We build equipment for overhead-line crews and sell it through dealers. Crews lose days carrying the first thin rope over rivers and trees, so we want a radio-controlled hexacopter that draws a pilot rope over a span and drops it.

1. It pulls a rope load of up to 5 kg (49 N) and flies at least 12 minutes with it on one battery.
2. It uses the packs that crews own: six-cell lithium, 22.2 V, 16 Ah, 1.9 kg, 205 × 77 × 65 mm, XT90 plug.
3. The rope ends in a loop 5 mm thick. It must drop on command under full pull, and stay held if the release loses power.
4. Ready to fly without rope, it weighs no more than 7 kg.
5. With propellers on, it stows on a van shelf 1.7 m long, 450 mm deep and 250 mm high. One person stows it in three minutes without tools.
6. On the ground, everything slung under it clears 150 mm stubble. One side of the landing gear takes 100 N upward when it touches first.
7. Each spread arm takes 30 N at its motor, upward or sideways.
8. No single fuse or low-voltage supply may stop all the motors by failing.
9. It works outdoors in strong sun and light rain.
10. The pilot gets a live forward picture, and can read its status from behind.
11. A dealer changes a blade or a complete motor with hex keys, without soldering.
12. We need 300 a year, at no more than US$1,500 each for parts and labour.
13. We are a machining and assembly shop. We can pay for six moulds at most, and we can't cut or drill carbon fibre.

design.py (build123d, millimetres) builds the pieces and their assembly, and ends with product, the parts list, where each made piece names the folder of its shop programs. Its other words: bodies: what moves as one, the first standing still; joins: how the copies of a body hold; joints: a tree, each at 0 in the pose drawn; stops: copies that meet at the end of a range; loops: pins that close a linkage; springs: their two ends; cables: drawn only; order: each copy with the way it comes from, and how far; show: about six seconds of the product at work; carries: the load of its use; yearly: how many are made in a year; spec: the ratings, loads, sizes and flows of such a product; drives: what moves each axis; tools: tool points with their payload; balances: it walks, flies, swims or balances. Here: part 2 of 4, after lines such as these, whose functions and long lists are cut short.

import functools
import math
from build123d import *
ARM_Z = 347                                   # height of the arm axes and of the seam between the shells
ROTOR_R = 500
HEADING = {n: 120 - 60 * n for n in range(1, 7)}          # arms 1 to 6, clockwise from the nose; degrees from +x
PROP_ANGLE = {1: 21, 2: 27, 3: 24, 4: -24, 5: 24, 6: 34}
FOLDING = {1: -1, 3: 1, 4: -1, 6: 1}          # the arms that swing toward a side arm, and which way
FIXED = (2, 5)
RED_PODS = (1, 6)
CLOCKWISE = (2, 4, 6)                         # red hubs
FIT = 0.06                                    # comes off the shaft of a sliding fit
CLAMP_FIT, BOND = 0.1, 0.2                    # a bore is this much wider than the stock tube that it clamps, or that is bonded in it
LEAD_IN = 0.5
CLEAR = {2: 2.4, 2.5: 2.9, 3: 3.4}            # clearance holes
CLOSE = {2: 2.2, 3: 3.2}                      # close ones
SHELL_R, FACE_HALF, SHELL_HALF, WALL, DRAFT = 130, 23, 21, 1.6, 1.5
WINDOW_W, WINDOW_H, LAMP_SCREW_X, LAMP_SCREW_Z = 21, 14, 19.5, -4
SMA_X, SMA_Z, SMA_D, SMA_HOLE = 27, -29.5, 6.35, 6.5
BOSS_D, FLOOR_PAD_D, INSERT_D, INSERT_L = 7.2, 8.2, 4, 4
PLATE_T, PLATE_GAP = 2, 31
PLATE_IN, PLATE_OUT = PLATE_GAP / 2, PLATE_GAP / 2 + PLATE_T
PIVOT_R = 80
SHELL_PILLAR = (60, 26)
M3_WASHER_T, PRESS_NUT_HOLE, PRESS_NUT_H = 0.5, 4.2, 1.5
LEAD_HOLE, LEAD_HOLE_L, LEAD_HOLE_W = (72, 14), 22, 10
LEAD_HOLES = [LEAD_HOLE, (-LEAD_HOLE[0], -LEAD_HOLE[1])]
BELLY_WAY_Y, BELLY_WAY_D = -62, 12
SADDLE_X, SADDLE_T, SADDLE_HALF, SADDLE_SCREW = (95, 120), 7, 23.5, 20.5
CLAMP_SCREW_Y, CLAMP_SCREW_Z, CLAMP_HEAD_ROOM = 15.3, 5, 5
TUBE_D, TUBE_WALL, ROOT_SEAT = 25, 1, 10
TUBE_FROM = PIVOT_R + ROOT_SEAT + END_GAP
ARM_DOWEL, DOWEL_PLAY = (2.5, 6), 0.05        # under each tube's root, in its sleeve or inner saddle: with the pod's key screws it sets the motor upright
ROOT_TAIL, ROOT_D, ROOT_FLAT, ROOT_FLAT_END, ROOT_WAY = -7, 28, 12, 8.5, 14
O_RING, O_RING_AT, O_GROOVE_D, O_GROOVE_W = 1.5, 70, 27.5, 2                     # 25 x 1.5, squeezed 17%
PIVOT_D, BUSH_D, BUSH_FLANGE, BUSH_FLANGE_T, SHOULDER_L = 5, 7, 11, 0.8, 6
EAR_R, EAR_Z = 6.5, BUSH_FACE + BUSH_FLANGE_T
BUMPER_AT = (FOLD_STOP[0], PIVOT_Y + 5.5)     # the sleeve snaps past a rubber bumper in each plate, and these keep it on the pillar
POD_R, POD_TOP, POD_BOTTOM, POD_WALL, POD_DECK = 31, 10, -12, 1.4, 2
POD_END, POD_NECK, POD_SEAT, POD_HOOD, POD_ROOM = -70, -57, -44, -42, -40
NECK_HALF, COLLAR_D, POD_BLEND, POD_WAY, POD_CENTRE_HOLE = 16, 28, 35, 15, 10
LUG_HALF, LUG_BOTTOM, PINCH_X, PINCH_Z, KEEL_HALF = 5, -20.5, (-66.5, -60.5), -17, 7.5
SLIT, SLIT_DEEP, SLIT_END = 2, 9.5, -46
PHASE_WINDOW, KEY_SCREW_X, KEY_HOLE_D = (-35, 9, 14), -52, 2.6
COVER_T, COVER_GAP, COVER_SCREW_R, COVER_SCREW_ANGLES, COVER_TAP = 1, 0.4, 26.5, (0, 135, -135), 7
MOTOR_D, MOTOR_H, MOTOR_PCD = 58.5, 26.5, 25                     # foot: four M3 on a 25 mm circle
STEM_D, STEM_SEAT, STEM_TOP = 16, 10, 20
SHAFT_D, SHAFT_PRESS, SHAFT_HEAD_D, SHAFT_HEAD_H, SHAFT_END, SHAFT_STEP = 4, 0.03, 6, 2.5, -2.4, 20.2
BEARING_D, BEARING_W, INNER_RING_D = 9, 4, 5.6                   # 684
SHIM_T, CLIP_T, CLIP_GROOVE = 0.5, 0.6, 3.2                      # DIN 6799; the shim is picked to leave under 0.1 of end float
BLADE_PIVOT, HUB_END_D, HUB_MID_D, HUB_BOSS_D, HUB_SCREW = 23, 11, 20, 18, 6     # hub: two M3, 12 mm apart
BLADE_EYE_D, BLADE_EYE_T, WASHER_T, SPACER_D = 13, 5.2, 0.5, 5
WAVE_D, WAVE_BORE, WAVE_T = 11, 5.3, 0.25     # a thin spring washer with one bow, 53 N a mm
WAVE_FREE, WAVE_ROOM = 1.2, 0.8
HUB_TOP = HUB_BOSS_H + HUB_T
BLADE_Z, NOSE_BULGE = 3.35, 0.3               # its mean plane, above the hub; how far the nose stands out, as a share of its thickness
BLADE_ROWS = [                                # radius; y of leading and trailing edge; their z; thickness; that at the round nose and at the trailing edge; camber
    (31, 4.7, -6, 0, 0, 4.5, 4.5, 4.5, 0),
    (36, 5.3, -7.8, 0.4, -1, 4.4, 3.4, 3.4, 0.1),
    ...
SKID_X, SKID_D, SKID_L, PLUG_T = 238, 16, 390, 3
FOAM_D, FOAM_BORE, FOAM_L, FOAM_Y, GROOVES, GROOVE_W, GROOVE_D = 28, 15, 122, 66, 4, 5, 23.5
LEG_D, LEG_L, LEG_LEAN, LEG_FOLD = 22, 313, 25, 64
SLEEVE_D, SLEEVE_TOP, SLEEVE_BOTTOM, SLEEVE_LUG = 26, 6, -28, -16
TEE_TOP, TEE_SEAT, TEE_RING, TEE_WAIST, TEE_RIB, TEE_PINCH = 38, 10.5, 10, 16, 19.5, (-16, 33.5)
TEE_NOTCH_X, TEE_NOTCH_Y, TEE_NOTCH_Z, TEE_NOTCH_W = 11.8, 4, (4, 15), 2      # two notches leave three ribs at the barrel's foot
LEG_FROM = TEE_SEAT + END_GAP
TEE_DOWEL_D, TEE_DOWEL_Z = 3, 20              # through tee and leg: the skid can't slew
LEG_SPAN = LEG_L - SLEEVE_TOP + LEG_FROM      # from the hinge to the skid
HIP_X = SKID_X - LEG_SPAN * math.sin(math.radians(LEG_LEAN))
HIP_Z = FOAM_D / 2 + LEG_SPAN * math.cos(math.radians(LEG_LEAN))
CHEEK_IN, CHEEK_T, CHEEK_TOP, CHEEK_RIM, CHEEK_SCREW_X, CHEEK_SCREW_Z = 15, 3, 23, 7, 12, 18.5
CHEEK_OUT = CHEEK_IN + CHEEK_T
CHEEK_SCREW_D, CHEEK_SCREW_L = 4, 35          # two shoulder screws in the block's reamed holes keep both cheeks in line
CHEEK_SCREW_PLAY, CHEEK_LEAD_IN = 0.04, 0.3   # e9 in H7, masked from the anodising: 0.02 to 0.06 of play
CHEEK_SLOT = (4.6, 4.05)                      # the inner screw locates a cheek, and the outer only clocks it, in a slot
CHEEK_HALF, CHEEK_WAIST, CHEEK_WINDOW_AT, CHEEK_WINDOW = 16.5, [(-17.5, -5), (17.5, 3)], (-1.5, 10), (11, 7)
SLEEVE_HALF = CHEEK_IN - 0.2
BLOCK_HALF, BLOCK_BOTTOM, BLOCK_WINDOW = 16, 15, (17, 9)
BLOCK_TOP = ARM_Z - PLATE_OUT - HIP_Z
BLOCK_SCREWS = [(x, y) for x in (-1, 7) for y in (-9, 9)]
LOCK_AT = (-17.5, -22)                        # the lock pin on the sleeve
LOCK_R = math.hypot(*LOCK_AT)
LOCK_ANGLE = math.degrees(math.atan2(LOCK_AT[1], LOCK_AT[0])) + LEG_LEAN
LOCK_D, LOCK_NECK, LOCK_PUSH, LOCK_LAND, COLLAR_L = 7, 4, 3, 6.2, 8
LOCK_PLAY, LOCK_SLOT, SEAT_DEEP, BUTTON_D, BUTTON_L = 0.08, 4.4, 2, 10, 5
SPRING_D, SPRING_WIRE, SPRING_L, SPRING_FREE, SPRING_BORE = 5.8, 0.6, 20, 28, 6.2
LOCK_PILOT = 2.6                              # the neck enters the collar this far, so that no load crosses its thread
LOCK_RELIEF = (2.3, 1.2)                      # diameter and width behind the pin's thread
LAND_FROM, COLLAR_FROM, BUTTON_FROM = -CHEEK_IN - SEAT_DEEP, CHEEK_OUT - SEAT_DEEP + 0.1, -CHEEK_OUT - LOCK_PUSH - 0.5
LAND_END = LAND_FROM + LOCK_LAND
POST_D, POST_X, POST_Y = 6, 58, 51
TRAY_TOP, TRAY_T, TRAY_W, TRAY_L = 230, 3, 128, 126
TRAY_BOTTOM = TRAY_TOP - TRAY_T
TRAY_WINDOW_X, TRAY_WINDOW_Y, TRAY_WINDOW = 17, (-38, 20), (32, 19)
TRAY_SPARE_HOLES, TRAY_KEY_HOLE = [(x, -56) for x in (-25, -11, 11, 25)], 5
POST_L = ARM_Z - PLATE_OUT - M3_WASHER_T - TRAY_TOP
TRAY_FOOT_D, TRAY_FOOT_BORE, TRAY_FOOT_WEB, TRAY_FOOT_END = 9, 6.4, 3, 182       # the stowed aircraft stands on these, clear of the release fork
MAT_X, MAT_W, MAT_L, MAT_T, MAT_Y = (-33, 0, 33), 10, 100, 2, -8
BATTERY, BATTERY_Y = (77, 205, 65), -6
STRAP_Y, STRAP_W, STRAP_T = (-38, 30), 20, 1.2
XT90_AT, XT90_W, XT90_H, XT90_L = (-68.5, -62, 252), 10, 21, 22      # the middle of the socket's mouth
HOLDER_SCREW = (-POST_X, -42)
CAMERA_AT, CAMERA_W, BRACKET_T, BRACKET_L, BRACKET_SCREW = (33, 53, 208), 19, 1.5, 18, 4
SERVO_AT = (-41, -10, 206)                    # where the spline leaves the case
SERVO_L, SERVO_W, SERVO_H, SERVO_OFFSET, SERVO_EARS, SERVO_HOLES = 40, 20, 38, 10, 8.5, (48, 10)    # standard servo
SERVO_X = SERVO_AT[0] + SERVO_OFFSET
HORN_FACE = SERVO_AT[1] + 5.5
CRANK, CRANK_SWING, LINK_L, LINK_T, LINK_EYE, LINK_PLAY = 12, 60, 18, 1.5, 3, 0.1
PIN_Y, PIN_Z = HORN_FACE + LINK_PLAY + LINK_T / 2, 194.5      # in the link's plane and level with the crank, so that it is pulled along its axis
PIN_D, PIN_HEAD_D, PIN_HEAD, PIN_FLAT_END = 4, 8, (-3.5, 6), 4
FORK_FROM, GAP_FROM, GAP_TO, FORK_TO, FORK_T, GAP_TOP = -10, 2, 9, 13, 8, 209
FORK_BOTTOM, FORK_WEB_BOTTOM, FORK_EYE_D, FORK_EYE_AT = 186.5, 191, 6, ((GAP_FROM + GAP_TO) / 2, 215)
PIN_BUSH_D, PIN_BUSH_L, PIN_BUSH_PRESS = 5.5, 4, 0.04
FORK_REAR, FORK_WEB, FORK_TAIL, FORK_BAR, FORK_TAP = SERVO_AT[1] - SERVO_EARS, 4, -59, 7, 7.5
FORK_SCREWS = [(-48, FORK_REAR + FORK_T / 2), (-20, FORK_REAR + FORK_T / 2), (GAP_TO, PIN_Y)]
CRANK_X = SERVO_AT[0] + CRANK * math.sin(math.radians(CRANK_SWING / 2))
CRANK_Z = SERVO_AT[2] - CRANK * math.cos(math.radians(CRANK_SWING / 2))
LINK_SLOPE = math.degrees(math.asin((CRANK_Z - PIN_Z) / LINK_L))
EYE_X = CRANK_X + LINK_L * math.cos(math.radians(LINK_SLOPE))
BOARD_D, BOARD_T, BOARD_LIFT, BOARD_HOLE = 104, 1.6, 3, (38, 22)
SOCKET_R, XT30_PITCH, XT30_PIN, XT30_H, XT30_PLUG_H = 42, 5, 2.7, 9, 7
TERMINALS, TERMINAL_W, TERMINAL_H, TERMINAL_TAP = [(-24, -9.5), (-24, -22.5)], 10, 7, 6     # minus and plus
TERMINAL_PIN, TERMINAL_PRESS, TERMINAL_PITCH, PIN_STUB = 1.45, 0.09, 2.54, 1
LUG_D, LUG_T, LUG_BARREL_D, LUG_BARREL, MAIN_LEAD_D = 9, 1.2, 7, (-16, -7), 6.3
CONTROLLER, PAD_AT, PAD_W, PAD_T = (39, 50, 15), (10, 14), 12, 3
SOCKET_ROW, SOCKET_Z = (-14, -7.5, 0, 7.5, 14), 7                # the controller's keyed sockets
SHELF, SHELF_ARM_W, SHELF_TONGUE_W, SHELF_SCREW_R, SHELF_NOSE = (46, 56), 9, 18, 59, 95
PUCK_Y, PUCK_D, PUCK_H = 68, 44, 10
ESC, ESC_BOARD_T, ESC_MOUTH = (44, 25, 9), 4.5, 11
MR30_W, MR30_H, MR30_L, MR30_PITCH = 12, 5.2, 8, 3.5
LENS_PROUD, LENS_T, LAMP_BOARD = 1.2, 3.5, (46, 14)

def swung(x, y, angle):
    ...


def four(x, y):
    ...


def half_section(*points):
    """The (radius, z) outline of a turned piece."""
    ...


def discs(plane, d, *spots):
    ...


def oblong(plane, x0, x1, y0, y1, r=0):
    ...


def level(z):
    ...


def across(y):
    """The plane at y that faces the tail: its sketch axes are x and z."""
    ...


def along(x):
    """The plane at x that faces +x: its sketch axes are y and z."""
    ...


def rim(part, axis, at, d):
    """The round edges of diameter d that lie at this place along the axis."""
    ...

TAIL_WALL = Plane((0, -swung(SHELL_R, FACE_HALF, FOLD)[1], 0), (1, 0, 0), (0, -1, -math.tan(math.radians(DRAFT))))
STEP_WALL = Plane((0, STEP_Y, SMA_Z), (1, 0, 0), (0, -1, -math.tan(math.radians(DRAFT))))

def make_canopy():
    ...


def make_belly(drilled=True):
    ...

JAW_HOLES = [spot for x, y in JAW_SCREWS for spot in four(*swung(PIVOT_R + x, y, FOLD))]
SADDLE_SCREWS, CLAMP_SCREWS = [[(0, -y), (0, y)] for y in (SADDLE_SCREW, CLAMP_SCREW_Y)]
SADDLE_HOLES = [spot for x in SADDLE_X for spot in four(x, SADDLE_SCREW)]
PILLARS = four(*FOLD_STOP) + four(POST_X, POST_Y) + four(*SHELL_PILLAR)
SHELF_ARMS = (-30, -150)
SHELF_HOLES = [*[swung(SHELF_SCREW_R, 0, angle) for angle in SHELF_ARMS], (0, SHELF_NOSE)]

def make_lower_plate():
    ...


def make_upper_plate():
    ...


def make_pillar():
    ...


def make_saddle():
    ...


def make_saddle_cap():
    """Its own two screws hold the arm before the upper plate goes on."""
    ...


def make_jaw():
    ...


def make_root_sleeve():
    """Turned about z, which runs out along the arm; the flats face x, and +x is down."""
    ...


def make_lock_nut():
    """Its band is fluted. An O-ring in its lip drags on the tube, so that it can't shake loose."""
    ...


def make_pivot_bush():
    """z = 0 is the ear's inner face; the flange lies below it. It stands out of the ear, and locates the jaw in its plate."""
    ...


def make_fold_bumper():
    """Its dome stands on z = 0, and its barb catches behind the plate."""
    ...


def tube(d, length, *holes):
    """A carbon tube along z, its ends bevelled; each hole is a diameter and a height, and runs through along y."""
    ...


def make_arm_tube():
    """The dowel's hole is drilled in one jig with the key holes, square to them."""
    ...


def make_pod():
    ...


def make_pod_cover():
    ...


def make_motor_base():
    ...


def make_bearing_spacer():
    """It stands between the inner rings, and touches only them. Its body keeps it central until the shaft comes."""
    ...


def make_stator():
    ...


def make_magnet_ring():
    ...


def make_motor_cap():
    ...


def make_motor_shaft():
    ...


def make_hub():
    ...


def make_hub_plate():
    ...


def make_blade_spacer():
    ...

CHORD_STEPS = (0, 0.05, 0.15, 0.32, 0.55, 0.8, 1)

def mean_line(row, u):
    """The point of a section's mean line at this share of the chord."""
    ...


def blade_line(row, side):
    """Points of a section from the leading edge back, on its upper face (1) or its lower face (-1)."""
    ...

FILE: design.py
def blade_rows(count=34):
    """The rows at even steps, on smooth curves through the listed ones."""
    rates = [[(v - u) / (b[0] - a[0]) for u, v in zip(a, b)] for a, b in zip(BLADE_ROWS, BLADE_ROWS[1:])]
    slopes = [rates[0], *([2 * p * q / (p + q) if p * q > 0 else 0 for p, q in zip(a, b)] for a, b in zip(rates, rates[1:])), rates[-1]]
    rows = []
    for i in range(count):
        radius = BLADE_ROWS[0][0] + (BLADE_ROWS[-1][0] - BLADE_ROWS[0][0]) * i / (count - 1)
        k = max(j for j in range(len(rates)) if BLADE_ROWS[j][0] <= radius)
        h = BLADE_ROWS[k + 1][0] - BLADE_ROWS[k][0]
        t = (radius - BLADE_ROWS[k][0]) / h
        rows.append([(1 + 2 * t) * (1 - t) ** 2 * a + t * (1 - t) ** 2 * h * p + t * t * (3 - 2 * t) * b + t * t * (t - 1) * h * q
                     for a, b, p, q in zip(BLADE_ROWS[k], BLADE_ROWS[k + 1], slopes[k], slopes[k + 1])])
    return rows


def blade_section(row):
    upper, lower = blade_line(row, 1), blade_line(row, -1)
    nose = Vector(mean_line(row, 0)) + (0, NOSE_BULGE * row[6], 0)
    return Face(Wire([Edge.make_spline(upper, parameters=CHORD_STEPS), Edge.make_line(upper[-1], lower[-1]),
                      Edge.make_spline(lower, parameters=CHORD_STEPS), Edge.make_spline([lower[0], nose, upper[0]], parameters=(0, 0.5, 1))]))


@functools.cache
def make_ccw_blade():
    """18 x 6.5 inch, about its pivot."""
    with BuildPart() as blade:
        sections = [blade_section(row) for row in blade_rows()]
        loft(sections)
        extrude(sections[0], BLADE_ROWS[0][0] - BLADE_PIVOT, dir=(-1, 0, 0))
        extrude(discs(level(WASHER_T - BLADE_Z), BLADE_EYE_D), BLADE_EYE_T)
        extrude(discs(level(WASHER_T - BLADE_Z), SPACER_D + 0.1), BLADE_EYE_T, mode=Mode.SUBTRACT)
    return blade.part


def make_cw_blade():
    with BuildPart() as blade:
        mirror(make_ccw_blade(), Plane.XZ)
    return blade.part


# ================================================================ legs, about the hinge with x outward
CHEEK_HOLES = [(-CHEEK_SCREW_X, CHEEK_SCREW_Z), (CHEEK_SCREW_X, CHEEK_SCREW_Z)]
BUTTON_STUD, COLLAR_STUD = (BUTTON_FROM, BUTTON_FROM - BUTTON_L), (COLLAR_FROM + LOCK_PILOT, COLLAR_FROM + COLLAR_L)      # shoulder and tip
LOCK_SEATS = [swung(LOCK_R, 0, LOCK_ANGLE + a) for a in (0, LEG_FOLD)]


def make_leg_block():
    with BuildPart() as block:
        extrude(oblong(level(BLOCK_BOTTOM), -BLOCK_HALF, BLOCK_HALF, -CHEEK_IN, CHEEK_IN, 1), BLOCK_TOP - BLOCK_BOTTOM)
        with BuildSketch(Plane.YZ) as end_view:                # the cheeks slide on over these two edges
            add(oblong(Plane.XY, -CHEEK_IN, CHEEK_IN, BLOCK_BOTTOM, BLOCK_TOP))
            chamfer(end_view.vertices().group_by(Axis.Y)[0], LEAD_IN)
        extrude(amount=BLOCK_HALF, both=True, mode=Mode.INTERSECT)
        with BuildSketch(level(BLOCK_BOTTOM)):
            RectangleRounded(*BLOCK_WINDOW, 3.5)
        extrude(amount=BLOCK_TOP - BLOCK_BOTTOM, mode=Mode.SUBTRACT)
        extrude(discs(level(BLOCK_BOTTOM), 3, *BLOCK_SCREWS), BLOCK_TOP - BLOCK_BOTTOM, mode=Mode.SUBTRACT)
        extrude(discs(Plane.XZ, CHEEK_SCREW_D, *CHEEK_HOLES), CHEEK_IN, both=True, mode=Mode.SUBTRACT)
        chamfer(rim(block, Axis.Y, -CHEEK_IN, CHEEK_SCREW_D), CHEEK_LEAD_IN)
    return block.part


def flank(seat, corner, side):
    """Where a straight edge from this corner touches the rim round a seat."""
    x, y = corner[0] - seat[0], corner[1] - seat[1]
    u, v = swung(CHEEK_RIM, 0, math.degrees(math.atan2(y, x) + side * math.acos(CHEEK_RIM / math.hypot(x, y))))
    return seat[0] + u, seat[1] + v


def make_leg_cheek():
    """Flat, with y upward. The slot's ends stop the pin's neck just over a seat, so the leg can't pass it."""
    short = math.degrees((LOCK_SLOT - LOCK_NECK) / 2 / LOCK_R)
    arc, slot = [Edge.make_circle(LOCK_R, start_angle=LOCK_ANGLE + a, end_angle=LOCK_ANGLE + LEG_FOLD - a) for a in (0, short)]
    with BuildPart() as cheek:
        with BuildSketch() as outline:
            (inner, outer), (near, far) = LOCK_SEATS, CHEEK_WAIST
            Polygon((-CHEEK_HALF, CHEEK_TOP), near, flank(inner, near, 1), inner, swung(LOCK_R, 0, LOCK_ANGLE + LEG_FOLD / 2), outer,
                    flank(outer, far, -1), far, (CHEEK_HALF, CHEEK_TOP), align=None)
            SlotArc(arc, 2 * CHEEK_RIM)
            fillet(outline.vertices().group_by(Axis.Y)[-1], 2)
            fillet(outline.vertices().filter_by_position(Axis.Y, -6, 4), 20)
            SlotArc(slot, LOCK_SLOT, mode=Mode.SUBTRACT)
            with Locations(CHEEK_WINDOW_AT):
                SlotOverall(*CHEEK_WINDOW, mode=Mode.SUBTRACT)
            Circle(PIVOT_D / 2, mode=Mode.SUBTRACT)
            with Locations(CHEEK_HOLES[0]):
                Circle(CHEEK_SCREW_D / 2, mode=Mode.SUBTRACT)
            with Locations(CHEEK_HOLES[1]):
                SlotOverall(*CHEEK_SLOT, mode=Mode.SUBTRACT)
        extrude(amount=CHEEK_T)
        mouths = cheek.faces().sort_by(Axis.Z)[-1].inner_wires().sort_by(SortBy.LENGTH)[:3]      # the screws and the hinge bolt enter both cheeks from this face
        chamfer(mouths.edges(), CHEEK_LEAD_IN)
        extrude(discs(Plane.XY, LOCK_D, *LOCK_SEATS), SEAT_DEEP, mode=Mode.SUBTRACT)
    return cheek.part


def make_leg_sleeve():
    """z runs up the leg."""
    with BuildPart() as sleeve:
        for back, top in ((-4.5, SLEEVE_TOP), (LOCK_AT[0] - 5.5, SLEEVE_LUG)):
            with BuildSketch(level(SLEEVE_BOTTOM)) as section:
                Circle(SLEEVE_D / 2)
                add(oblong(Plane.XY, back, 4.5, -SLEEVE_HALF, SLEEVE_HALF))
                fillet(section.vertices().filter_by(lambda v: 1 < abs(v.Y) < SLEEVE_HALF - 0.1), 3.2)
            extrude(amount=top - SLEEVE_BOTTOM)
        extrude(discs(level(SLEEVE_BOTTOM), LEG_D + BOND), SLEEVE_TOP - SLEEVE_BOTTOM, mode=Mode.SUBTRACT)
        chamfer(rim(sleeve, Axis.Z, SLEEVE_BOTTOM, LEG_D + BOND), LEAD_IN)
        extrude(discs(Plane.XZ, PIVOT_D), SLEEVE_HALF, both=True, mode=Mode.SUBTRACT)
        for d, end in ((LOCK_D, LAND_END + LOCK_PUSH), (SPRING_BORE, LAND_END + SPRING_L), (LOCK_NECK, SLEEVE_HALF)):
            extrude(discs(across(end), d, LOCK_AT), end + SLEEVE_HALF, mode=Mode.SUBTRACT)
    return sleeve.part


def make_leg_cap():
    r, plug = SLEEVE_D / 2 - 1, (LEG_D - BOND) / 2 - TUBE_WALL
    with BuildPart() as cap:
        revolve(half_section((0, -3), (plug - LEAD_IN, -3), (plug, LEAD_IN - 3), (plug, 0), (r, 0), (r, 0.8), (r - 0.7, 1.5), (0, 1.5)), Axis.Z)
    return cap.part


def make_lock_pin():
    """Along z, with an M3 thread at each end. Its land and the collar sit in the cheeks' seats until the button is pushed."""
    neck, land, (relief, width) = (LOCK_NECK - FIT) / 2, (LOCK_D - LOCK_PLAY) / 2, (LOCK_RELIEF[0] / 2, LOCK_RELIEF[1])

    def stud(shoulder, tip):
        out = math.copysign(1, tip)
        return [(neck, shoulder), (relief, shoulder), (relief, shoulder + out * width), (1.5, shoulder + out * width), (1.5, tip - out * 0.4), (1.1, tip), (0, tip)]

    with BuildPart() as pin:
        revolve(half_section(*reversed(stud(*BUTTON_STUD)), (neck, LAND_FROM), (land - 0.3, LAND_FROM), (land, LAND_FROM + 0.3), (land, LAND_END), (neck, LAND_END),
                             *stud(*COLLAR_STUD)), Axis.Z)
    return pin.part


def make_lock_collar():
    r, pilot = (LOCK_D - LOCK_PLAY) / 2, LOCK_NECK / 2
    with BuildPart() as collar:
        revolve(half_section((pilot, 0), (r - 0.3, 0), (r, 0.3), (r, COLLAR_L - 0.8), (r - 0.8, COLLAR_L), (1.5, COLLAR_L), (1.5, LOCK_PILOT), (pilot, LOCK_PILOT)), Axis.Z)
    return collar.part


def make_lock_button():
    r = BUTTON_D / 2
    with BuildPart() as button:
        revolve(half_section((1.5, 0), (r - 0.3, 0), (r, 0.3), (r, BUTTON_L - 0.8), (r - 0.8, BUTTON_L), (1.5, BUTTON_L)), Axis.Z)
    return button.part


def make_lock_spring():
    return ring(SPRING_D - 2 * SPRING_WIRE, SPRING_D, SPRING_L)


def make_leg_tube():
    return tube(LEG_D, LEG_L, (PIVOT_D + BOND, LEG_L - SLEEVE_TOP), (TEE_DOWEL_D + DOWEL_PLAY, TEE_DOWEL_Z - LEG_FROM))


def make_skid_tube():
    return tube(SKID_D, SKID_L)


def make_skid_tee():
    """About the skid's axis, with z up the leg and the pinch rib inboard."""
    with BuildPart() as tee:
        with BuildSketch(level(-TEE_RING)) as section:
            Circle(SLEEVE_D / 2)
            add(oblong(Plane.XY, -TEE_RIB, 0, -LUG_HALF, LUG_HALF, 1))
            fillet(section.vertices().filter_by_position(Axis.X, 2 - TEE_RIB, -2), 4.2)
        extrude(amount=TEE_RING + TEE_TOP)
        with BuildSketch(Plane.XZ):
            Circle(TEE_RING)
            Polygon(swung(TEE_RING, 0, -12), (SLEEVE_D / 2 + 1, TEE_WAIST + 1), (SLEEVE_D / 2 + 1, TEE_TOP), (-TEE_RIB - 0.5, TEE_TOP), (-TEE_RIB - 0.5, TEE_PINCH[1] - 5),
                    swung(TEE_RING, 0, 200), align=None)
        extrude(amount=SLEEVE_D, both=True, mode=Mode.INTERSECT)
        extrude(discs(level(TEE_SEAT), LEG_D + CLAMP_FIT), TEE_TOP - TEE_SEAT, mode=Mode.SUBTRACT)
        chamfer(rim(tee, Axis.Z, TEE_TOP, LEG_D + CLAMP_FIT), LEAD_IN)
        extrude(discs(Plane.XZ, SKID_D + BOND), SLEEVE_D, both=True, mode=Mode.SUBTRACT)
        extrude(discs(Plane.XZ, TEE_DOWEL_D, (0, TEE_DOWEL_Z)), SLEEVE_D, both=True, mode=Mode.SUBTRACT)
        with BuildSketch(along(-TEE_RIB)):
            with Locations((0, TEE_TOP)):
                SlotOverall(2 * (TEE_TOP - TEE_WAIST), SLIT, rotation=90)
        extrude(amount=SLIT_DEEP, mode=Mode.SUBTRACT)
        extrude(discs(Plane.XZ, CLEAR[2.5], TEE_PINCH), 8, mode=Mode.SUBTRACT)
        extrude(discs(Plane.XZ, 2.5, TEE_PINCH), -8, mode=Mode.SUBTRACT)
        with BuildSketch(along(TEE_NOTCH_X)):
            low, high = TEE_NOTCH_Z
            with Locations(*[(y, (low + high) / 2) for y in (-TEE_NOTCH_Y, TEE_NOTCH_Y)]):
                SlotCenterToCenter(high - low, TEE_NOTCH_W, rotation=90)
        extrude(amount=SLEEVE_D / 2 - TEE_NOTCH_X, mode=Mode.SUBTRACT)
    return tee.part


def make_foam_sleeve():
    r, g, b, step = FOAM_D / 2, GROOVE_D / 2, FOAM_BORE / 2, (FOAM_L + GROOVE_W) / (GROOVES + 1)
    ribs = [spot for k in range(GROOVES + 1) for z in [k * step] for spot in ((g, z), (r, z + 1.2), (r, z + step - GROOVE_W - 1.2), (g, z + step - GROOVE_W))]
    with BuildPart() as sleeve:
        revolve(half_section((b, 0), *ribs, (b, FOAM_L)), Axis.Z)
    return sleeve.part


def make_skid_plug():
    r, b = SKID_D / 2, SKID_D / 2 - TUBE_WALL + 0.25
    with BuildPart() as plug:
        revolve(half_section((0, -3), (4, -3), (4, -10), (b - 1, -10), (b, -9), (b, 0), (r, 0), (r, PLUG_T - 1), (r - 1, PLUG_T), (0, PLUG_T)), Axis.Z)
    return plug.part


# ================================================================ battery cage
CAMERA_HOLES = [(CAMERA_AT[0], CAMERA_AT[1] + y) for y in (-BRACKET_SCREW, BRACKET_SCREW)]
SUNK_HOLES, SUNK_HEAD_D, POST_TAP = CAMERA_HOLES + FORK_SCREWS, 6.72, 12


def make_cage_post():
    with BuildPart() as post:
        extrude(discs(Plane.XY, POST_D), POST_L)
        chamfer(post.edges().filter_by(GeomType.CIRCLE), 0.3)
        extrude(discs(Plane.XY, 3), POST_TAP, mode=Mode.SUBTRACT)
        extrude(discs(level(POST_L), 3), -POST_TAP, mode=Mode.SUBTRACT)
    return post.part


def make_tray():
    with BuildPart() as tray:
        with BuildSketch():
            RectangleRounded(TRAY_W, TRAY_L, 6)
            with Locations(*[(x, y) for x in (-TRAY_WINDOW_X, TRAY_WINDOW_X) for y in TRAY_WINDOW_Y]):
                SlotOverall(*TRAY_WINDOW, rotation=90, mode=Mode.SUBTRACT)
            with Locations(*[(side * (BATTERY[0] / 2 + 1.6), y) for side in (1, -1) for y in STRAP_Y]):
                RectangleRounded(3.6, STRAP_W + 3, 1.6, mode=Mode.SUBTRACT)
            with Locations(*four(POST_X, POST_Y), HOLDER_SCREW, *TRAY_SPARE_HOLES):
                Circle(CLEAR[3] / 2, mode=Mode.SUBTRACT)
            with Locations(*four(*SHELL_PILLAR)):      # a key reaches the shells' screws through these
                Circle(TRAY_KEY_HOLE / 2, mode=Mode.SUBTRACT)
        extrude(amount=TRAY_T)
        with Locations(*[(x, y, TRAY_T) for x, y in SUNK_HOLES]):      # nothing stands up under the pack
            CounterSinkHole(CLEAR[3] / 2, SUNK_HEAD_D / 2, counter_sink_angle=90)
    return tray.part


def make_tray_foot():
    """z = 0 is the face against the tray. It is hollow, so that a key reaches the tray's screw."""
    r, bore, hole, end = TRAY_FOOT_D / 2, TRAY_FOOT_BORE / 2, CLEAR[3] / 2, TRAY_FOOT_END - TRAY_BOTTOM
    with BuildPart() as foot:
        revolve(half_section((hole, 0), (r, 0), (r, end + 0.3), (r - 0.3, end), (bore, end), (bore, -TRAY_FOOT_WEB), (hole, -TRAY_FOOT_WEB)), Axis.Z)
    return foot.part


def make_battery_mat():
    with BuildPart() as mat:
        extrude(oblong(Plane.XY, -MAT_W / 2, MAT_W / 2, -MAT_L / 2, MAT_L / 2, 2), MAT_T)
    return mat.part


def xt90_section(y, grow=0):
    """The keyed outline of an XT90 connector, standing upright."""
    with BuildSketch(across(y)) as section:
        Rectangle(XT90_W + 2 * grow, XT90_H + 2 * grow)
        chamfer(section.vertices().group_by(Axis.Y)[-1], 3 + 0.6 * grow)
    return section.sketch


def make_plug_holder():
    """About the mouth of the XT90 socket; it slides down the left rear post onto the tray."""
    px, py, foot, screw = -POST_X - XT90_AT[0], -POST_Y - XT90_AT[1], TRAY_TOP - XT90_AT[2], HOLDER_SCREW[1] - XT90_AT[1]
    with BuildPart() as holder:
        extrude(oblong(level(-14.5), -7.5, px, 4, 20, 1.5), 30)
        with BuildSketch(level(foot)):
            with Locations((px, (py + screw) / 2)):
                SlotCenterToCenter(screw - py, 9.6, rotation=90)
        extrude(amount=15.5 - foot)
        extrude(xt90_section(0, 0.15), -30, mode=Mode.SUBTRACT)
        extrude(discs(level(foot), POST_D + 0.4, (px, py)), 50, mode=Mode.SUBTRACT)
        extrude(discs(level(foot), 2.3, (px, screw)), 9, mode=Mode.SUBTRACT)
    return holder.part


BRACKET_DROP, BRACKET_FOOT, BRACKET_ROUND = TRAY_BOTTOM - CAMERA_AT[2], 5, 4


def make_camera_bracket():
    """z = 0 is the face against the tray."""
    inner, t, low = CAMERA_W / 2, BRACKET_T, -BRACKET_DROP - BRACKET_FOOT
    with BuildPart() as bracket:
        with BuildSketch(Plane.XZ) as section:
            add(oblong(Plane.XY, -inner - t, inner + t, low, 0))
            add(oblong(Plane.XY, -inner, inner, low, -t), mode=Mode.SUBTRACT)
            fillet(section.vertices().group_by(Axis.Y)[-1], 2 * t)
            fillet(section.vertices().filter_by(lambda v: abs(v.Y + t) < 0.01 and abs(v.X) < inner + 0.01), t)
        extrude(amount=BRACKET_L / 2, both=True)
        fillet(bracket.edges().filter_by(Axis.X).group_by(Axis.Z)[0], BRACKET_ROUND)
        extrude(discs(Plane.XY, CLEAR[3], (0, -BRACKET_SCREW), (0, BRACKET_SCREW)), -t, mode=Mode.SUBTRACT)
        extrude(discs(Plane.YZ, CLEAR[2], (0, -BRACKET_DROP)), CAMERA_W, both=True, mode=Mode.SUBTRACT)
    return bracket.part


# ================================================================ rope release
SERVO_SPOTS = [(SERVO_X + x, SERVO_AT[2] + z) for x, z in four(SERVO_HOLES[0] / 2, SERVO_HOLES[1] / 2)]
CASE_SCREWS, CASE_SCREW_SEAT = [(SERVO_OFFSET + x, y) for x, y in four(SERVO_L / 2 - 3.2, SERVO_W / 2 - 3.2)], 1.6 - SERVO_H
FORK_SPLIT, FORK_FRONT = -3, PIN_Y + FORK_T / 2


def make_release_fork():
    """In the aircraft's own coordinates. The rope's loop hangs on the pin, in the gap."""
    with BuildPart() as fork:
        extrude(oblong(across(FORK_REAR), FORK_TAIL, FORK_SPLIT, FORK_WEB_BOTTOM, TRAY_BOTTOM), -FORK_WEB)
        extrude(oblong(across(FORK_REAR), FORK_TAIL, FORK_SPLIT, TRAY_BOTTOM - FORK_BAR, TRAY_BOTTOM), -FORK_T)
        extrude(oblong(across(FORK_REAR), FORK_FROM, FORK_SPLIT, FORK_BOTTOM, TRAY_BOTTOM), FORK_REAR - FORK_FRONT)
        extrude(oblong(across(FORK_FRONT), FORK_SPLIT, FORK_TO, FORK_BOTTOM, TRAY_BOTTOM), FORK_T)
        with BuildSketch(across(FORK_FRONT)):
            with Locations(((GAP_FROM + GAP_TO) / 2, FORK_BOTTOM)):
                SlotOverall(2 * (GAP_TOP - FORK_BOTTOM), GAP_TO - GAP_FROM, rotation=90)
            with Locations(FORK_EYE_AT):
                Circle(FORK_EYE_D / 2)
        extrude(amount=FORK_T, mode=Mode.SUBTRACT)
        fillet(fork.edges().filter_by(Axis.Y).group_by(Axis.Z)[0].filter_by_position(Axis.X, 0, FORK_TO), 1.5)
        fillet(fork.edges().filter_by(Axis.Y).filter_by(lambda e: abs(e.center().Z - FORK_WEB_BOTTOM) + abs(e.center().X - FORK_FROM) < 0.01), 2.2)
        l, w = SERVO_L / 2 + 0.3, SERVO_W / 2 + 0.3
        extrude(oblong(across(FORK_REAR), SERVO_X - l, SERVO_X + l, SERVO_AT[2] - w, SERVO_AT[2] + w, 2.2), -FORK_WEB, mode=Mode.SUBTRACT)
        extrude(discs(across(FORK_REAR), 2.5, *SERVO_SPOTS), -FORK_TAP, mode=Mode.SUBTRACT)
        extrude(discs(level(TRAY_BOTTOM), 3, *FORK_SCREWS), -FORK_BAR, mode=Mode.SUBTRACT)
        extrude(discs(along(FORK_FROM), PIN_BUSH_D, (PIN_Y, PIN_Z)), FORK_TO - FORK_FROM, mode=Mode.SUBTRACT)
    return fork.part

def make_release_pin():
    """Along z from its eye; the flat faces y."""
    r, head, (tail, neck), tip = (PIN_D - FIT) / 2, PIN_HEAD_D / 2, PIN_HEAD, round(FORK_TO - EYE_X)
    with BuildPart() as pin:
        revolve(half_section((0, tail), (head - 0.5, tail), (head, tail + 0.5), (head, neck), (r, neck), (r, tip - 1), (r - 1, tip), (0, tip)), Axis.Z)
        extrude(oblong(across(HORN_FACE - PIN_Y), -head, head, tail, PIN_FLAT_END), -PIN_HEAD_D, mode=Mode.SUBTRACT)
        extrude(discs(Plane.XZ, 2), head, both=True, mode=Mode.SUBTRACT)
    return pin.part


def make_release_link():
    with BuildPart() as link:
        with BuildSketch():
            with Locations((LINK_L / 2, 0)):
                SlotCenterToCenter(LINK_L, 7)
            with Locations((0, 0), (LINK_L, 0)):
                Circle(LINK_EYE / 2, mode=Mode.SUBTRACT)
        extrude(amount=LINK_T)
    return link.part


def make_servo():
    """About the foot of the spline, which points along +z."""
    x, l, w = SERVO_OFFSET, SERVO_L / 2, SERVO_W / 2
    with BuildPart() as case:
        extrude(oblong(Plane.XY, x - l, x + l, -w, w, 2), -SERVO_H)
        extrude(oblong(level(-SERVO_EARS), x - l - 7, x + l + 7, 1 - w, w - 1, 1.5), -2.5)
        extrude(discs(level(-SERVO_EARS), 3, *[(x + u, v) for u, v in four(SERVO_HOLES[0] / 2, SERVO_HOLES[1] / 2)]), -2.5, mode=Mode.SUBTRACT)
        extrude(discs(level(-SERVO_H), 4.4, *CASE_SCREWS), CASE_SCREW_SEAT + SERVO_H, mode=Mode.SUBTRACT)
        extrude(discs(level(CASE_SCREW_SEAT), 2, *CASE_SCREWS), 12, mode=Mode.SUBTRACT)
        extrude(discs(Plane.XY, 6), -6, mode=Mode.SUBTRACT)
    return case.part


def make_servo_output():
    with BuildPart() as spline:
        extrude(discs(level(-6), 5.9), 10)
        extrude(discs(level(4), 3), -7, mode=Mode.SUBTRACT)
    return spline.part


def make_servo_horn():
    face = HORN_FACE - SERVO_AT[1]
    with BuildPart() as horn:
        extrude(discs(level(0.5), 9), face - 0.5)
        with BuildSketch(level(face)):
            with Locations((CRANK / 2, 0)):
                SlotCenterToCenter(CRANK, 6.5)
        extrude(amount=-3)
        extrude(discs(Plane.XY, 5.9), 4, mode=Mode.SUBTRACT)
        extrude(discs(Plane.XY, 3.2), face, mode=Mode.SUBTRACT)
        extrude(discs(Plane.XY, 2, (CRANK, 0)), face, mode=Mode.SUBTRACT)
    return horn.part


# ================================================================ lamp lens
SOCKET_PINS = [swung(SOCKET_R, side * XT30_PITCH / 2, HEADING[n]) for n in HEADING for side in (1, -1)]
TERMINAL_PINS = [((i - 1.5) * TERMINAL_PITCH, (j - 1.5) * TERMINAL_PITCH) for i in range(4) for j in range(4)]
LAMP_HOLES = [(-LAMP_SCREW_X, LAMP_SCREW_Z), (LAMP_SCREW_X, LAMP_SCREW_Z)]


def make_power_board():
    with BuildPart() as board:
        with BuildSketch():
            Circle(BOARD_D / 2)
            for d, spots in ((CLOSE[3], four(*BOARD_HOLE)), (XT30_PIN, SOCKET_PINS), (TERMINAL_PIN, [(x + u, y + v) for x, y in TERMINALS for u, v in TERMINAL_PINS])):
                with Locations(*spots):
                    Circle(d / 2, mode=Mode.SUBTRACT)
        extrude(amount=BOARD_T)
    return board.part


def make_lamp_board():
    with BuildPart() as board:
        with BuildSketch():
            with Locations((0, -1)):
                RectangleRounded(*LAMP_BOARD, 1.5)
            with Locations(*LAMP_HOLES):
                Circle(CLOSE[2] / 2, mode=Mode.SUBTRACT)
        extrude(amount=BOARD_T)
    return board.part


def make_lamp_lens():
    """z = 0 is the inside of the tail wall; the lamp board lies on its back."""
    w, h = WINDOW_W / 2, WINDOW_H / 2
    with BuildPart() as lens:
        extrude(oblong(Plane.XY, -LAMP_BOARD[0] / 2, LAMP_BOARD[0] / 2, -h - 1, -0.5, 2), -LENS_T)
        extrude(oblong(level(-LENS_T), -w, w, -h, h - 0.1, 2.2), LENS_T + WALL + LENS_PROUD)
        extrude(oblong(level(-LENS_T), 1.6 - w, w - 1.6, 1.6 - h, h - 1.7, 2), LENS_T + 1, mode=Mode.SUBTRACT)
        extrude(discs(Plane.XY, CLEAR[2], *LAMP_HOLES), -LENS_T, mode=Mode.SUBTRACT)
    return lens.part


def make_shelf():
    """It bridges the upper plate's hatch, and carries the flight controller and the puck."""
    with BuildPart() as shelf:
        with BuildSketch() as plan:
            RectangleRounded(*SHELF, 4)
            for angle in SHELF_ARMS:
                with Locations(swung(SHELF_SCREW_R / 2, 0, angle)):
                    SlotCenterToCenter(SHELF_SCREW_R, SHELF_ARM_W, rotation=angle)
            with Locations((0, PUCK_Y / 2)):
                Rectangle(SHELF_TONGUE_W, PUCK_Y)
            with Locations((0, (PUCK_Y + SHELF_NOSE) / 2)):
                SlotCenterToCenter(SHELF_NOSE - PUCK_Y, SHELF_ARM_W, rotation=90)
            with Locations((0, PUCK_Y)):
                Circle(PUCK_D / 2 - 1)
            offset(amount=3)
            offset(amount=-3)
            with Locations((0, 0), (0, PUCK_Y)):
                Circle(9, mode=Mode.SUBTRACT)
            with Locations(*SHELF_HOLES):
                Circle(CLEAR[3] / 2, mode=Mode.SUBTRACT)
        extrude(amount=PLATE_T)
    return shelf.part


def make_damping_pad():
    return case(PAD_W, PAD_W, PAD_T, 2)


# ================================================================ bought units, as their outsides
def case(x, y, z, r):
    with BuildPart() as box:
        extrude(oblong(Plane.XY, -x / 2, x / 2, -y / 2, y / 2, r), z)
    return box.part


def ring(bore, outside, height):
    with BuildPart() as band:
        with BuildSketch():
            Circle(outside / 2)
            Circle(bore / 2, mode=Mode.SUBTRACT)
        extrude(amount=height)
    return band.part


def make_wave_washer():
    bow = WAVE_FREE - WAVE_T
    radius = WAVE_D ** 2 / (8 * bow) + bow / 2
    with BuildPart() as washer:
        with BuildSketch(Plane.XZ):
            with Locations((0, bow - radius)):
                Circle(radius + WAVE_T)
                Circle(radius, mode=Mode.SUBTRACT)
        extrude(amount=WAVE_D, both=True)
        extrude(discs(level(-WAVE_FREE), WAVE_D), 3 * WAVE_FREE, mode=Mode.INTERSECT)
        extrude(discs(Plane.XY, WAVE_BORE), WAVE_FREE, mode=Mode.SUBTRACT)
    return washer.part


def grommet_plan(z, length, width):
    with BuildSketch(level(z)) as plan:
        if length > width:
            SlotOverall(length, width, rotation=90)
        else:
            Circle(width / 2)
    return plan.sketch


def make_grommet(length=LEAD_HOLE_L, width=LEAD_HOLE_W, grip=SHELL_HALF - PLATE_IN):
    # Its flange lies below z = 0, and its lip springs out above the lower plate
    with BuildPart() as grommet:
        extrude(grommet_plan(0, length + 3, width + 3), -1)
        extrude(grommet_plan(0, length, width), grip)
        extrude(grommet_plan(grip, length + 0.9, width + 0.9), 1, taper=30)
        extrude(grommet_plan(-1, length - 2, width - 2), grip + 2, mode=Mode.SUBTRACT)
    return grommet.part


def make_wire_bush():
    # It lines the way from the arm into the pod, and its barb catches inside
    r, grip = POD_WAY / 2, POD_ROOM - POD_SEAT
    with BuildPart() as bush:
        revolve(half_section((r - 0.8, -1), (r + 1.5, -1), (r + 1.5, 0), (r, 0), (r, grip), (r + 0.3, grip), (r - 0.3, grip + 1.2), (r - 0.8, grip + 1.2)), Axis.Z)
    return bush.part


def make_o_ring():
    with BuildPart() as o_ring:
        Torus((TUBE_D + O_RING) / 2, O_RING / 2)
    return o_ring.part


def mr30_section(x, grow=0):
    """The keyed outline of a three-pole motor connector, lying on the controller's board."""
    with BuildSketch(along(x)) as section:
        with Locations((0, ESC_BOARD_T + MR30_H / 2)):
            Rectangle(MR30_W + 2 * grow, MR30_H + 2 * grow)
        chamfer(section.vertices().group_by(Axis.Y)[-1], 1.4 + 0.6 * grow)
    return section.sketch


def make_speed_controller():
    l, w, h = ESC
    with BuildPart() as esc:
        extrude(oblong(Plane.XY, -l / 2, l / 2, -w / 2, w / 2, 1.5), ESC_BOARD_T)          # heat spreader, transistors and board
        for side in (1, -1):
            extrude(oblong(level(ESC_BOARD_T), -l / 2, 3 - l / 2, side * 5.5, side * 10, 1), h - ESC_BOARD_T)      # supply terminals
        extrude(discs(along(-18), 7, (-9, 7.5), (9, 7.5)), 14)                             # capacitors
        extrude(mr30_section(ESC_MOUTH), l / 2 - 1 - ESC_MOUTH)                            # the motor's socket
        extrude(mr30_section(ESC_MOUTH, -0.6), 5, mode=Mode.SUBTRACT)
    return esc.part


def make_motor_plug():
    """In the controller's coordinates."""
    with BuildPart() as plug:
        extrude(mr30_section(ESC_MOUTH), -MR30_L)
        extrude(mr30_section(ESC_MOUTH, -0.59), 4.8)
    return plug.part


def make_flight_controller():
    x, y, z = CONTROLLER
    with BuildPart() as unit:
        add(case(x, y, z, 4))
        chamfer(unit.edges().group_by(Axis.Z)[-1], 1.5)
        for plane, spots in ((across(y / 2), SOCKET_ROW), (across(-y / 2), SOCKET_ROW), (along(x / 2), [0]), (along(-x / 2), [0])):
            for u in spots:
                extrude(oblong(plane, u - 2.5, u + 2.5, SOCKET_Z - 2, SOCKET_Z + 2), 0.6, both=True, mode=Mode.SUBTRACT)
    return unit.part


def make_puck():
    with BuildPart() as puck:
        extrude(discs(Plane.XY, PUCK_D), PUCK_H)
        fillet(puck.edges().group_by(Axis.Z)[-1], 4)
    return puck.part


def make_transmitter():
    """Its SMA socket (1/4-36) points along +z through the wall."""
    with BuildPart() as unit:
        extrude(oblong(Plane.XY, -10, 10, -4, 4.5, 1), -30)
        extrude(discs(Plane.XY, SMA_D), 10)
    return unit.part


def make_sma_nut():
    with BuildPart() as nut:
        with BuildSketch():
            RegularPolygon(4, 6, major_radius=False)
            Circle(SMA_D / 2, mode=Mode.SUBTRACT)
        extrude(amount=2)
    return nut.part


def make_antenna():
    """A right-angle whip: its coupling nut lies along z, the whip hangs toward -y."""
    with BuildPart() as whip:
        extrude(discs(Plane.XY, 9), 21)
        fillet(whip.edges().group_by(Axis.Z)[-1], 2)
        with BuildSketch(Plane.XY.offset(15)):
            Polygon((0, 0), (0, -86), (2, -86), (3.2, -84), (4, -20), (4, 0), align=None)
        revolve(axis=Axis((0, 0, 15), (0, 1, 0)))
        extrude(discs(Plane.XY, SMA_D), 5, mode=Mode.SUBTRACT)
    return whip.part


def make_camera():
    with BuildPart() as camera:
        extrude(oblong(across(-8), -CAMERA_W / 2, CAMERA_W / 2, -CAMERA_W / 2, CAMERA_W / 2, 2), -28)
        extrude(discs(across(20), 12), -17)
        extrude(discs(across(37), 15), -7)
        extrude(discs(across(44), 10), 1, mode=Mode.SUBTRACT)
        for side in (1, -1):
            extrude(discs(along(side * CAMERA_W / 2), 2), -4.5 * side, mode=Mode.SUBTRACT)
    return camera.part


def make_battery():
    x, y, z = BATTERY
    with BuildPart() as pack:
        extrude(oblong(Plane.XZ, -x / 2, x / 2, 0, z, 5), y / 2, both=True)
        fillet(pack.edges().group_by(Axis.Y)[0] + pack.edges().group_by(Axis.Y)[-1], 3)
    return pack.part


def make_strap():
    """Round the pack and under the tray, whose top is z = 0."""
    x, top, t = BATTERY[0] / 2, MAT_T + BATTERY[2], STRAP_T
    with BuildPart() as strap:
        with BuildSketch(Plane.XZ) as band:
            add(oblong(Plane.XY, -x - t, x + t, -TRAY_T - t, top + t))
            add(oblong(Plane.XY, -x, x, -TRAY_T, top), mode=Mode.SUBTRACT)
            fillet(band.vertices().group_by(Axis.Y)[-1], 5 + t)
            fillet(band.vertices().filter_by(lambda v: abs(v.Y - top) < 0.01 and abs(v.X) < x + 0.01), 5)
            fillet(band.vertices().group_by(Axis.Y)[0], t)
        extrude(amount=STRAP_W / 2, both=True)
        extrude(oblong(along(x + t), -STRAP_W / 2 - 2, STRAP_W / 2 + 2, 12, 24, 2), 4)      # buckle
    return strap.part


def make_xt90_socket():
    with BuildPart() as socket:
        extrude(xt90_section(0), -XT90_L)
        extrude(xt90_section(0, -1), -9, mode=Mode.SUBTRACT)
        extrude(discs(across(1), 4.5, (0, -5.5), (0, 5.5)), -8)
    return socket.part


def make_xt90_plug():
    with BuildPart() as plug:
        extrude(xt90_section(0), 16)
        extrude(xt90_section(0, -0.99), -8.5)
        extrude(discs(across(0.5), 4.5, (0, -5.5), (0, 5.5)), -8, mode=Mode.SUBTRACT)
    return plug.part


def xt30_section(z, grow=0):
    with BuildSketch(level(z)) as section:
        Rectangle(5.2 + 2 * grow, 10.2 + 2 * grow)
        chamfer(section.vertices().group_by(Axis.Y)[0], 1.4 + 0.6 * grow)
    return section.sketch


def make_xt30_socket():
    with BuildPart() as socket:
        extrude(xt30_section(0), XT30_H)
        extrude(xt30_section(XT30_H, -0.6), -5, mode=Mode.SUBTRACT)
        extrude(discs(Plane.XY, XT30_PIN - 0.2, (0, -XT30_PITCH / 2), (0, XT30_PITCH / 2)), -BOARD_T - PIN_STUB)
    return socket.part


def make_xt30_plug():
    with BuildPart() as plug:
        extrude(xt30_section(0), XT30_PLUG_H)
        extrude(xt30_section(0, -0.59), -4.8)
    return plug.part


def make_terminal():
    with BuildPart() as terminal:
        add(case(TERMINAL_W, TERMINAL_W, TERMINAL_H, 0.3))
        with BuildSketch():                    # square pins, whose corners bite into the holes' copper
            with Locations(*TERMINAL_PINS):
                RegularPolygon((TERMINAL_PIN + TERMINAL_PRESS) / 2, 4, rotation=45)
        extrude(amount=-BOARD_T - PIN_STUB)
        extrude(discs(level(TERMINAL_H), 4), -TERMINAL_TAP, mode=Mode.SUBTRACT)
    return terminal.part


def make_lug():
    """Its sleeved barrel points toward -x. It is narrow enough to pass the grommet."""
    end, start = LUG_BARREL
    with BuildPart() as lug:
        with BuildSketch():
            Circle(LUG_D / 2)
            Rectangle(1 - start, LUG_BARREL_D - 1, align=(Align.MAX, Align.CENTER))
            Circle(2.15, mode=Mode.SUBTRACT)
        extrude(amount=LUG_T)
        extrude(discs(along(end), LUG_BARREL_D, (0, LUG_BARREL_D / 2 - 0.2)), start - end)
    return lug.part


# ================================================================ fasteners
def hex_socket(z, across_flats):
    with BuildSketch(level(z)) as socket:
        RegularPolygon(across_flats / 2, 6, major_radius=False)
    return socket.sketch


def cap_screw(d, length):
    """ISO 4762"""
    head, key = {2: (3.8, 1.5), 2.5: (4.5, 2), 3: (5.5, 2.5)}[d]
    with BuildPart() as screw:
        revolve(half_section((0, -length), (d / 2, -length), (d / 2, 0), (head / 2, 0), (head / 2, d - 0.25), (head / 2 - 0.25, d), (0, d)), Axis.Z)
        extrude(hex_socket(d, key), -d / 2, mode=Mode.SUBTRACT)
    return screw.part


def button_screw(d, length):
    """ISO 7380"""
    head, high, key = {2.5: (4.7, 1.4, 1.5), 3: (5.7, 1.65, 2), 4: (7.6, 2.2, 2.5)}[d]
    with BuildPart() as screw:
        revolve(half_section((0, -length), (d / 2, -length), (d / 2, 0), (head / 2, 0), (head / 2, 0.25), (0.39 * head, 0.65 * high), (0.22 * head, high), (0, high)), Axis.Z)
        extrude(hex_socket(high, key), -1, mode=Mode.SUBTRACT)
    return screw.part


def sunk_screw(length):
    """ISO 10642 M3"""
    with BuildPart() as screw:
        revolve(half_section((0, -length), (1.5, -length), (1.5, 1.5 - SUNK_HEAD_D / 2), (SUNK_HEAD_D / 2, 0), (0, 0)), Axis.Z)
        extrude(hex_socket(0, 2), -1.1, mode=Mode.SUBTRACT)
    return screw.part


def pan_screw(d, length, head, high, point=0):
    with BuildPart() as screw:
        tip = [(0.3, -length), (d / 2, point - length)] if point else [(d / 2, -length)]
        revolve(half_section((0, -length), *tip, (d / 2, 0), (head / 2, 0), (head / 2, high / 2), (0.3 * head, high), (0, high)), Axis.Z)
        with BuildSketch(level(high)):
            Rectangle(0.5 * head, 0.5)
            Rectangle(0.5, 0.5 * head)
        extrude(amount=-high / 2, mode=Mode.SUBTRACT)
    return screw.part


def shoulder_screw(d, length, thread, thread_length, head, high, play=0.05, lead_in=0):
    """z = 0 is the shoulder that seats; the thread lies below it."""
    r = (d - play) / 2
    shoulder = [(r - lead_in, 0), (r, lead_in)] if lead_in else [(r, 0)]
    with BuildPart() as screw:
        revolve(half_section((0, -thread_length), (thread / 2, -thread_length), (thread / 2, 0), *shoulder, (r, length), (head / 2, length),
                             (head / 2, length + high - 0.3), (head / 2 - 0.3, length + high), (0, length + high)), Axis.Z)
        extrude(hex_socket(length + high, d / 2), 0.3 - high, mode=Mode.SUBTRACT)
    return screw.part


def dowel(d, length):
    """ISO 2338"""
    with BuildPart() as pin:
        extrude(discs(Plane.XY, d), length)
        chamfer(pin.edges().filter_by(GeomType.CIRCLE), d / 10)
    return pin.part


def hex_nut(d, across_flats, high, collar=0):
    with BuildPart() as nut:
        extrude(hex_socket(0, across_flats), high)
        if collar:
            extrude(discs(level(high), across_flats - 0.4), collar)
        extrude(discs(Plane.XY, d), high + collar, mode=Mode.SUBTRACT)
    return nut.part


def make_insert():
    with BuildPart() as insert:
        revolve(half_section((1.5, -INSERT_L), (INSERT_D / 2, -INSERT_L), (INSERT_D / 2, 0), (1.5, 0)), Axis.Z)
    return insert.part


def make_press_nut():
    """Its body lies above z = 0, and its knurled shank bites into the plate below."""
    with BuildPart() as nut:
        revolve(half_section((1.5, -PRESS_NUT_H), (PRESS_NUT_HOLE / 2, -PRESS_NUT_H), (PRESS_NUT_HOLE / 2, 0), (2.8, 0), (2.8, PRESS_NUT_H), (1.5, PRESS_NUT_H)), Axis.Z)
    return nut.part


def make_e_clip():
    with BuildPart() as clip:
        add(ring(CLIP_GROOVE, 7, CLIP_T))
        extrude(oblong(Plane.XY, 0, 4, -1.35, 1.35), CLIP_T, mode=Mode.SUBTRACT)
    return clip.part


# ================================================================ places
FLIP = Rot(180, 0, 0)
CENTRE = Pos(0, 0, ARM_Z)
ARM = {n: CENTRE * Rot(0, 0, HEADING[n]) for n in HEADING}
HINGE = {n: ARM[n] * Pos(PIVOT_R, 0, 0) for n in FOLDING}
POD = {n: ARM[n] * Pos(ROTOR_R, 0, 0) for n in ARM}
MOTOR = {n: POD[n] * Pos(0, 0, POD_TOP) for n in ARM}
ROTOR = {n: MOTOR[n] * Rot(0, 0, PROP_ANGLE[n] - HEADING[n]) for n in ARM}
HUB = {n: ROTOR[n] * Pos(0, 0, MOTOR_H) for n in ARM}
BLADE = {(n, k): HUB[n] * Rot(0, 0, 180 * k) * Pos(BLADE_PIVOT, 0, HUB_TOP) for n in ARM for k in (0, 1)}
HIP = [Rot(0, 0, 180 * k) * Pos(HIP_X, 0, HIP_Z) for k in (0, 1)]          # right, left
LEG = [hip * Rot(0, -LEG_LEAN, 0) for hip in HIP]
TEE = [leg * Pos(0, 0, -LEG_SPAN) for leg in LEG]
TO_X, TO_Y, TO_TAIL = Rot(0, 90, 0), Rot(-90, 0, 0), Rot(90, 0, 0)         # turn a piece's z that way
LOCK = [leg * Pos(LOCK_AT[0], 0, LOCK_AT[1]) * TO_Y for leg in LEG]
CONTROLS = {n: POD[n] * Pos(0, 0, POD_BOTTOM + COVER_T) for n in ARM}
LAMP = CENTRE * TAIL_WALL.offset(-WALL).location
SMA = CENTRE * STEP_WALL.location * Pos(SMA_X, 0, 0)
SERVO = Pos(*SERVO_AT) * TO_Y
LINK = Pos(CRANK_X, HORN_FACE, CRANK_Z) * TO_Y * Rot(0, 0, LINK_SLOPE)
BALANCE_PLUG = Pos(-30, -140, 250) * Rot(25, 0, 0)
BLACK_PODS = [n for n in ARM if n not in RED_PODS]
ANTICLOCKWISE = [n for n in ARM if n not in CLOCKWISE]


def over(spots, z):
    """Screws that go down from this height above the arms' plane."""
    return [CENTRE * Pos(x, y, z) for x, y in spots]


def under(spots, z):
    return [place * FLIP for place in over(spots, z)]


if __name__ == "__main__":
    pod, hub, hub_plate, cw_blade, ccw_blade = make_pod(), make_hub(), make_hub_plate(), make_cw_blade(), make_ccw_blade()
    pillar, saddle, saddle_cap, jaw, bush = make_pillar(), make_saddle(), make_saddle_cap(), make_jaw(), make_pivot_bush()
    root_sleeve, lock_nut, arm_tube, pod_cover, esc = make_root_sleeve(), make_lock_nut(), make_arm_tube(), make_pod_cover(), make_speed_controller()
    base, stator, magnet_ring, cap, shaft = make_motor_base(), make_stator(), make_magnet_ring(), make_motor_cap(), make_motor_shaft()
    inner_ring, outer_ring = ring(SHAFT_D, INNER_RING_D, BEARING_W), ring(INNER_RING_D + 0.2, BEARING_D, BEARING_W)
    shim, clip, blade_spacer, blade_washer = ring(SHAFT_D + 0.1, INNER_RING_D, SHIM_T), make_e_clip(), make_blade_spacer(), ring(5.3, HUB_END_D, WASHER_T)
    block, cheek, leg_sleeve, leg_cap, leg_tube = make_leg_block(), make_leg_cheek(), make_leg_sleeve(), make_leg_cap(), make_leg_tube()
    lock_pin, lock_collar, lock_button, lock_spring = make_lock_pin(), make_lock_collar(), make_lock_button(), make_lock_spring()
    tee, skid, foam, skid_plug = make_skid_tee(), make_skid_tube(), make_foam_sleeve(), make_skid_plug()
    post, tray_foot, mat, strap, pad = make_cage_post(), make_tray_foot(), make_battery_mat(), make_strap(), make_damping_pad()
    socket, plug, spacer, insert = make_xt30_socket(), make_xt30_plug(), ring(3.2, 6, BOARD_LIFT), make_insert()
    grommet, wire_bush, o_ring, press_nut = make_grommet(), make_wire_bush(), make_o_ring(), make_press_nut()
    washer, bumper, pin_bush = ring(3.2, 7, M3_WASHER_T), make_fold_bumper(), ring(PIN_D, PIN_BUSH_D + PIN_BUSH_PRESS, PIN_BUSH_L)
    terminal, lug, motor_plug = make_terminal(), make_lug(), make_motor_plug()
    arm_dowel, tee_dowel, terminal_screw = dowel(*ARM_DOWEL), dowel(TEE_DOWEL_D, SLEEVE_D), button_screw(4, 6)
    m3 = {length: button_screw(3, length) for length in (6, 8, 10, 12)}
    sunk = {length: sunk_screw(length) for length in (8, 10)}
    m2_5 = {length: button_screw(2.5, length) for length in (5, 6)}
    pinch_screw, blade_screw, lamp_screw, camera_screw = cap_screw(2.5, 10), cap_screw(3, 16), pan_screw(2, 10, 4, 1.6), pan_screw(2, 5, 4, 1.6)
    pivot_screw, leg_bolt = shoulder_screw(PIVOT_D, SHOULDER_L, 4, 5, 8, 2.5), shoulder_screw(PIVOT_D, 2 * CHEEK_OUT, 4, 6, 8, 2.5)
    cheek_screw = shoulder_screw(CHEEK_SCREW_D, CHEEK_SCREW_L, 3, 7, 7, 3, CHEEK_SCREW_PLAY, CHEEK_LEAD_IN)
    link_screw, long_screw = shoulder_screw(LINK_EYE, LINK_T + 2 * LINK_PLAY, 2, 3, 5, 1.5), cap_screw(3, 45)
    m2_nut, m3_nut, m4_nut = hex_nut(2, 4, 1.6, 0.6), hex_nut(3, 5.5, 2.4, 1.6), hex_nut(4, 7, 3.2, 1.8)
    bearing_z, bearing_spacer, wave_washer = (0, STEM_TOP - BEARING_W), make_bearing_spacer(), make_wave_washer()
    assembly = Compound(children=[
        CENTRE * Pos(0, 0, -PLATE_OUT) * make_lower_plate(),  # Lower plate-1
        CENTRE * Pos(0, 0, PLATE_IN) * make_upper_plate(),  # Upper plate-1
        CENTRE * make_canopy(),  # Canopy-1
        CENTRE * make_belly(),  # Belly shell-1
        *[place * grommet for place in over(LEAD_HOLES, -SHELL_HALF)],  # Grommet
        CENTRE * Pos(0, BELLY_WAY_Y, -PLATE_OUT) * make_grommet(BELLY_WAY_D, BELLY_WAY_D, PLATE_T),  # Plate grommet-1
        *[place * pillar for place in over(PILLARS, 0)],  # Pillar
        *[place * insert for place in under(four(*SHELL_PILLAR), PLATE_OUT)],  # Canopy insert
        *[place * long_screw for place in under(four(*SHELL_PILLAR), -SHELL_HALF - M3_WASHER_T)],  # Shell screw
        *[place * washer for place in under(four(*SHELL_PILLAR), -SHELL_HALF) + over(four(POST_X, POST_Y), PLATE_OUT) + under(four(POST_X, POST_Y), -PLATE_OUT)],  # Washer
        *[ARM[n] * Pos(x, 0, 0) * saddle for n in FIXED for x in SADDLE_X],  # Tube saddle
        *[ARM[n] * Pos(x, 0, 0) * FLIP * saddle_cap for n in FIXED for x in SADDLE_X],  # Saddle cap
        *[place * m3[8] for place in under(SADDLE_HOLES, -PLATE_OUT) + over(SADDLE_HOLES, PLATE_OUT)],  # Saddle screw
        *[ARM[n] * Pos(x, y, CLAMP_SCREW_Z) * pinch_screw for n in FIXED for x in SADDLE_X for _, y in CLAMP_SCREWS],  # Clamp screw
        *[HINGE[n] * Rot(90 + 90 * way, 0, 0) * jaw for n, way in FOLDING.items()],  # Lock jaw
        *[place * m3[8] for place in under(JAW_HOLES, -PLATE_OUT) + over(JAW_HOLES, PLATE_OUT)],  # Jaw screw
        *[HINGE[n] * side * Pos(0, 0, EAR_Z) * bush for side in (FLIP, Pos()) for n in FOLDING],  # Pivot bush
        *[HINGE[n] * side * Pos(0, 0, ROOT_FLAT) * pivot_screw for side in (FLIP, Pos()) for n in FOLDING],  # Pivot screw
        *[place * bumper for place in over(four(*BUMPER_AT), -PLATE_IN) + under(four(*BUMPER_AT), PLATE_IN)],  # Fold bumper
        *[HINGE[n] * TO_X * root_sleeve for n in FOLDING],  # Root sleeve
        *[HINGE[n] * TO_X * lock_nut for n in FOLDING],  # Lock nut
        *[HINGE[n] * TO_X * Pos(0, 0, O_RING_AT) * o_ring for n in FOLDING],  # Friction ring
        *[ARM[n] * Pos(TUBE_FROM, 0, 0) * TO_X * arm_tube for n in ARM],  # Arm tube
        *[ARM[n] * Pos(SADDLE_X[0], 0, -PLATE_IN if n in FIXED else -ROOT_D / 2) * arm_dowel for n in ARM],  # Arm dowel
        *[POD[n] * pod for n in RED_PODS],  # Red pod
        *[POD[n] * pod for n in BLACK_PODS],  # Black pod
        *[POD[n] * Pos(x, -LUG_HALF, PINCH_Z) * TO_TAIL * pinch_screw for n in ARM for x in PINCH_X],  # Pod pinch screw
        *[POD[n] * Pos(KEY_SCREW_X, 0, 0) * side * Pos(0, 0, NECK_HALF) * m2_5[5] for n in ARM for side in (TO_Y, TO_TAIL)],  # Pod key screw
        *[POD[n] * Pos(POD_SEAT, 0, 0) * TO_X * wire_bush for n in ARM],  # Wire bush
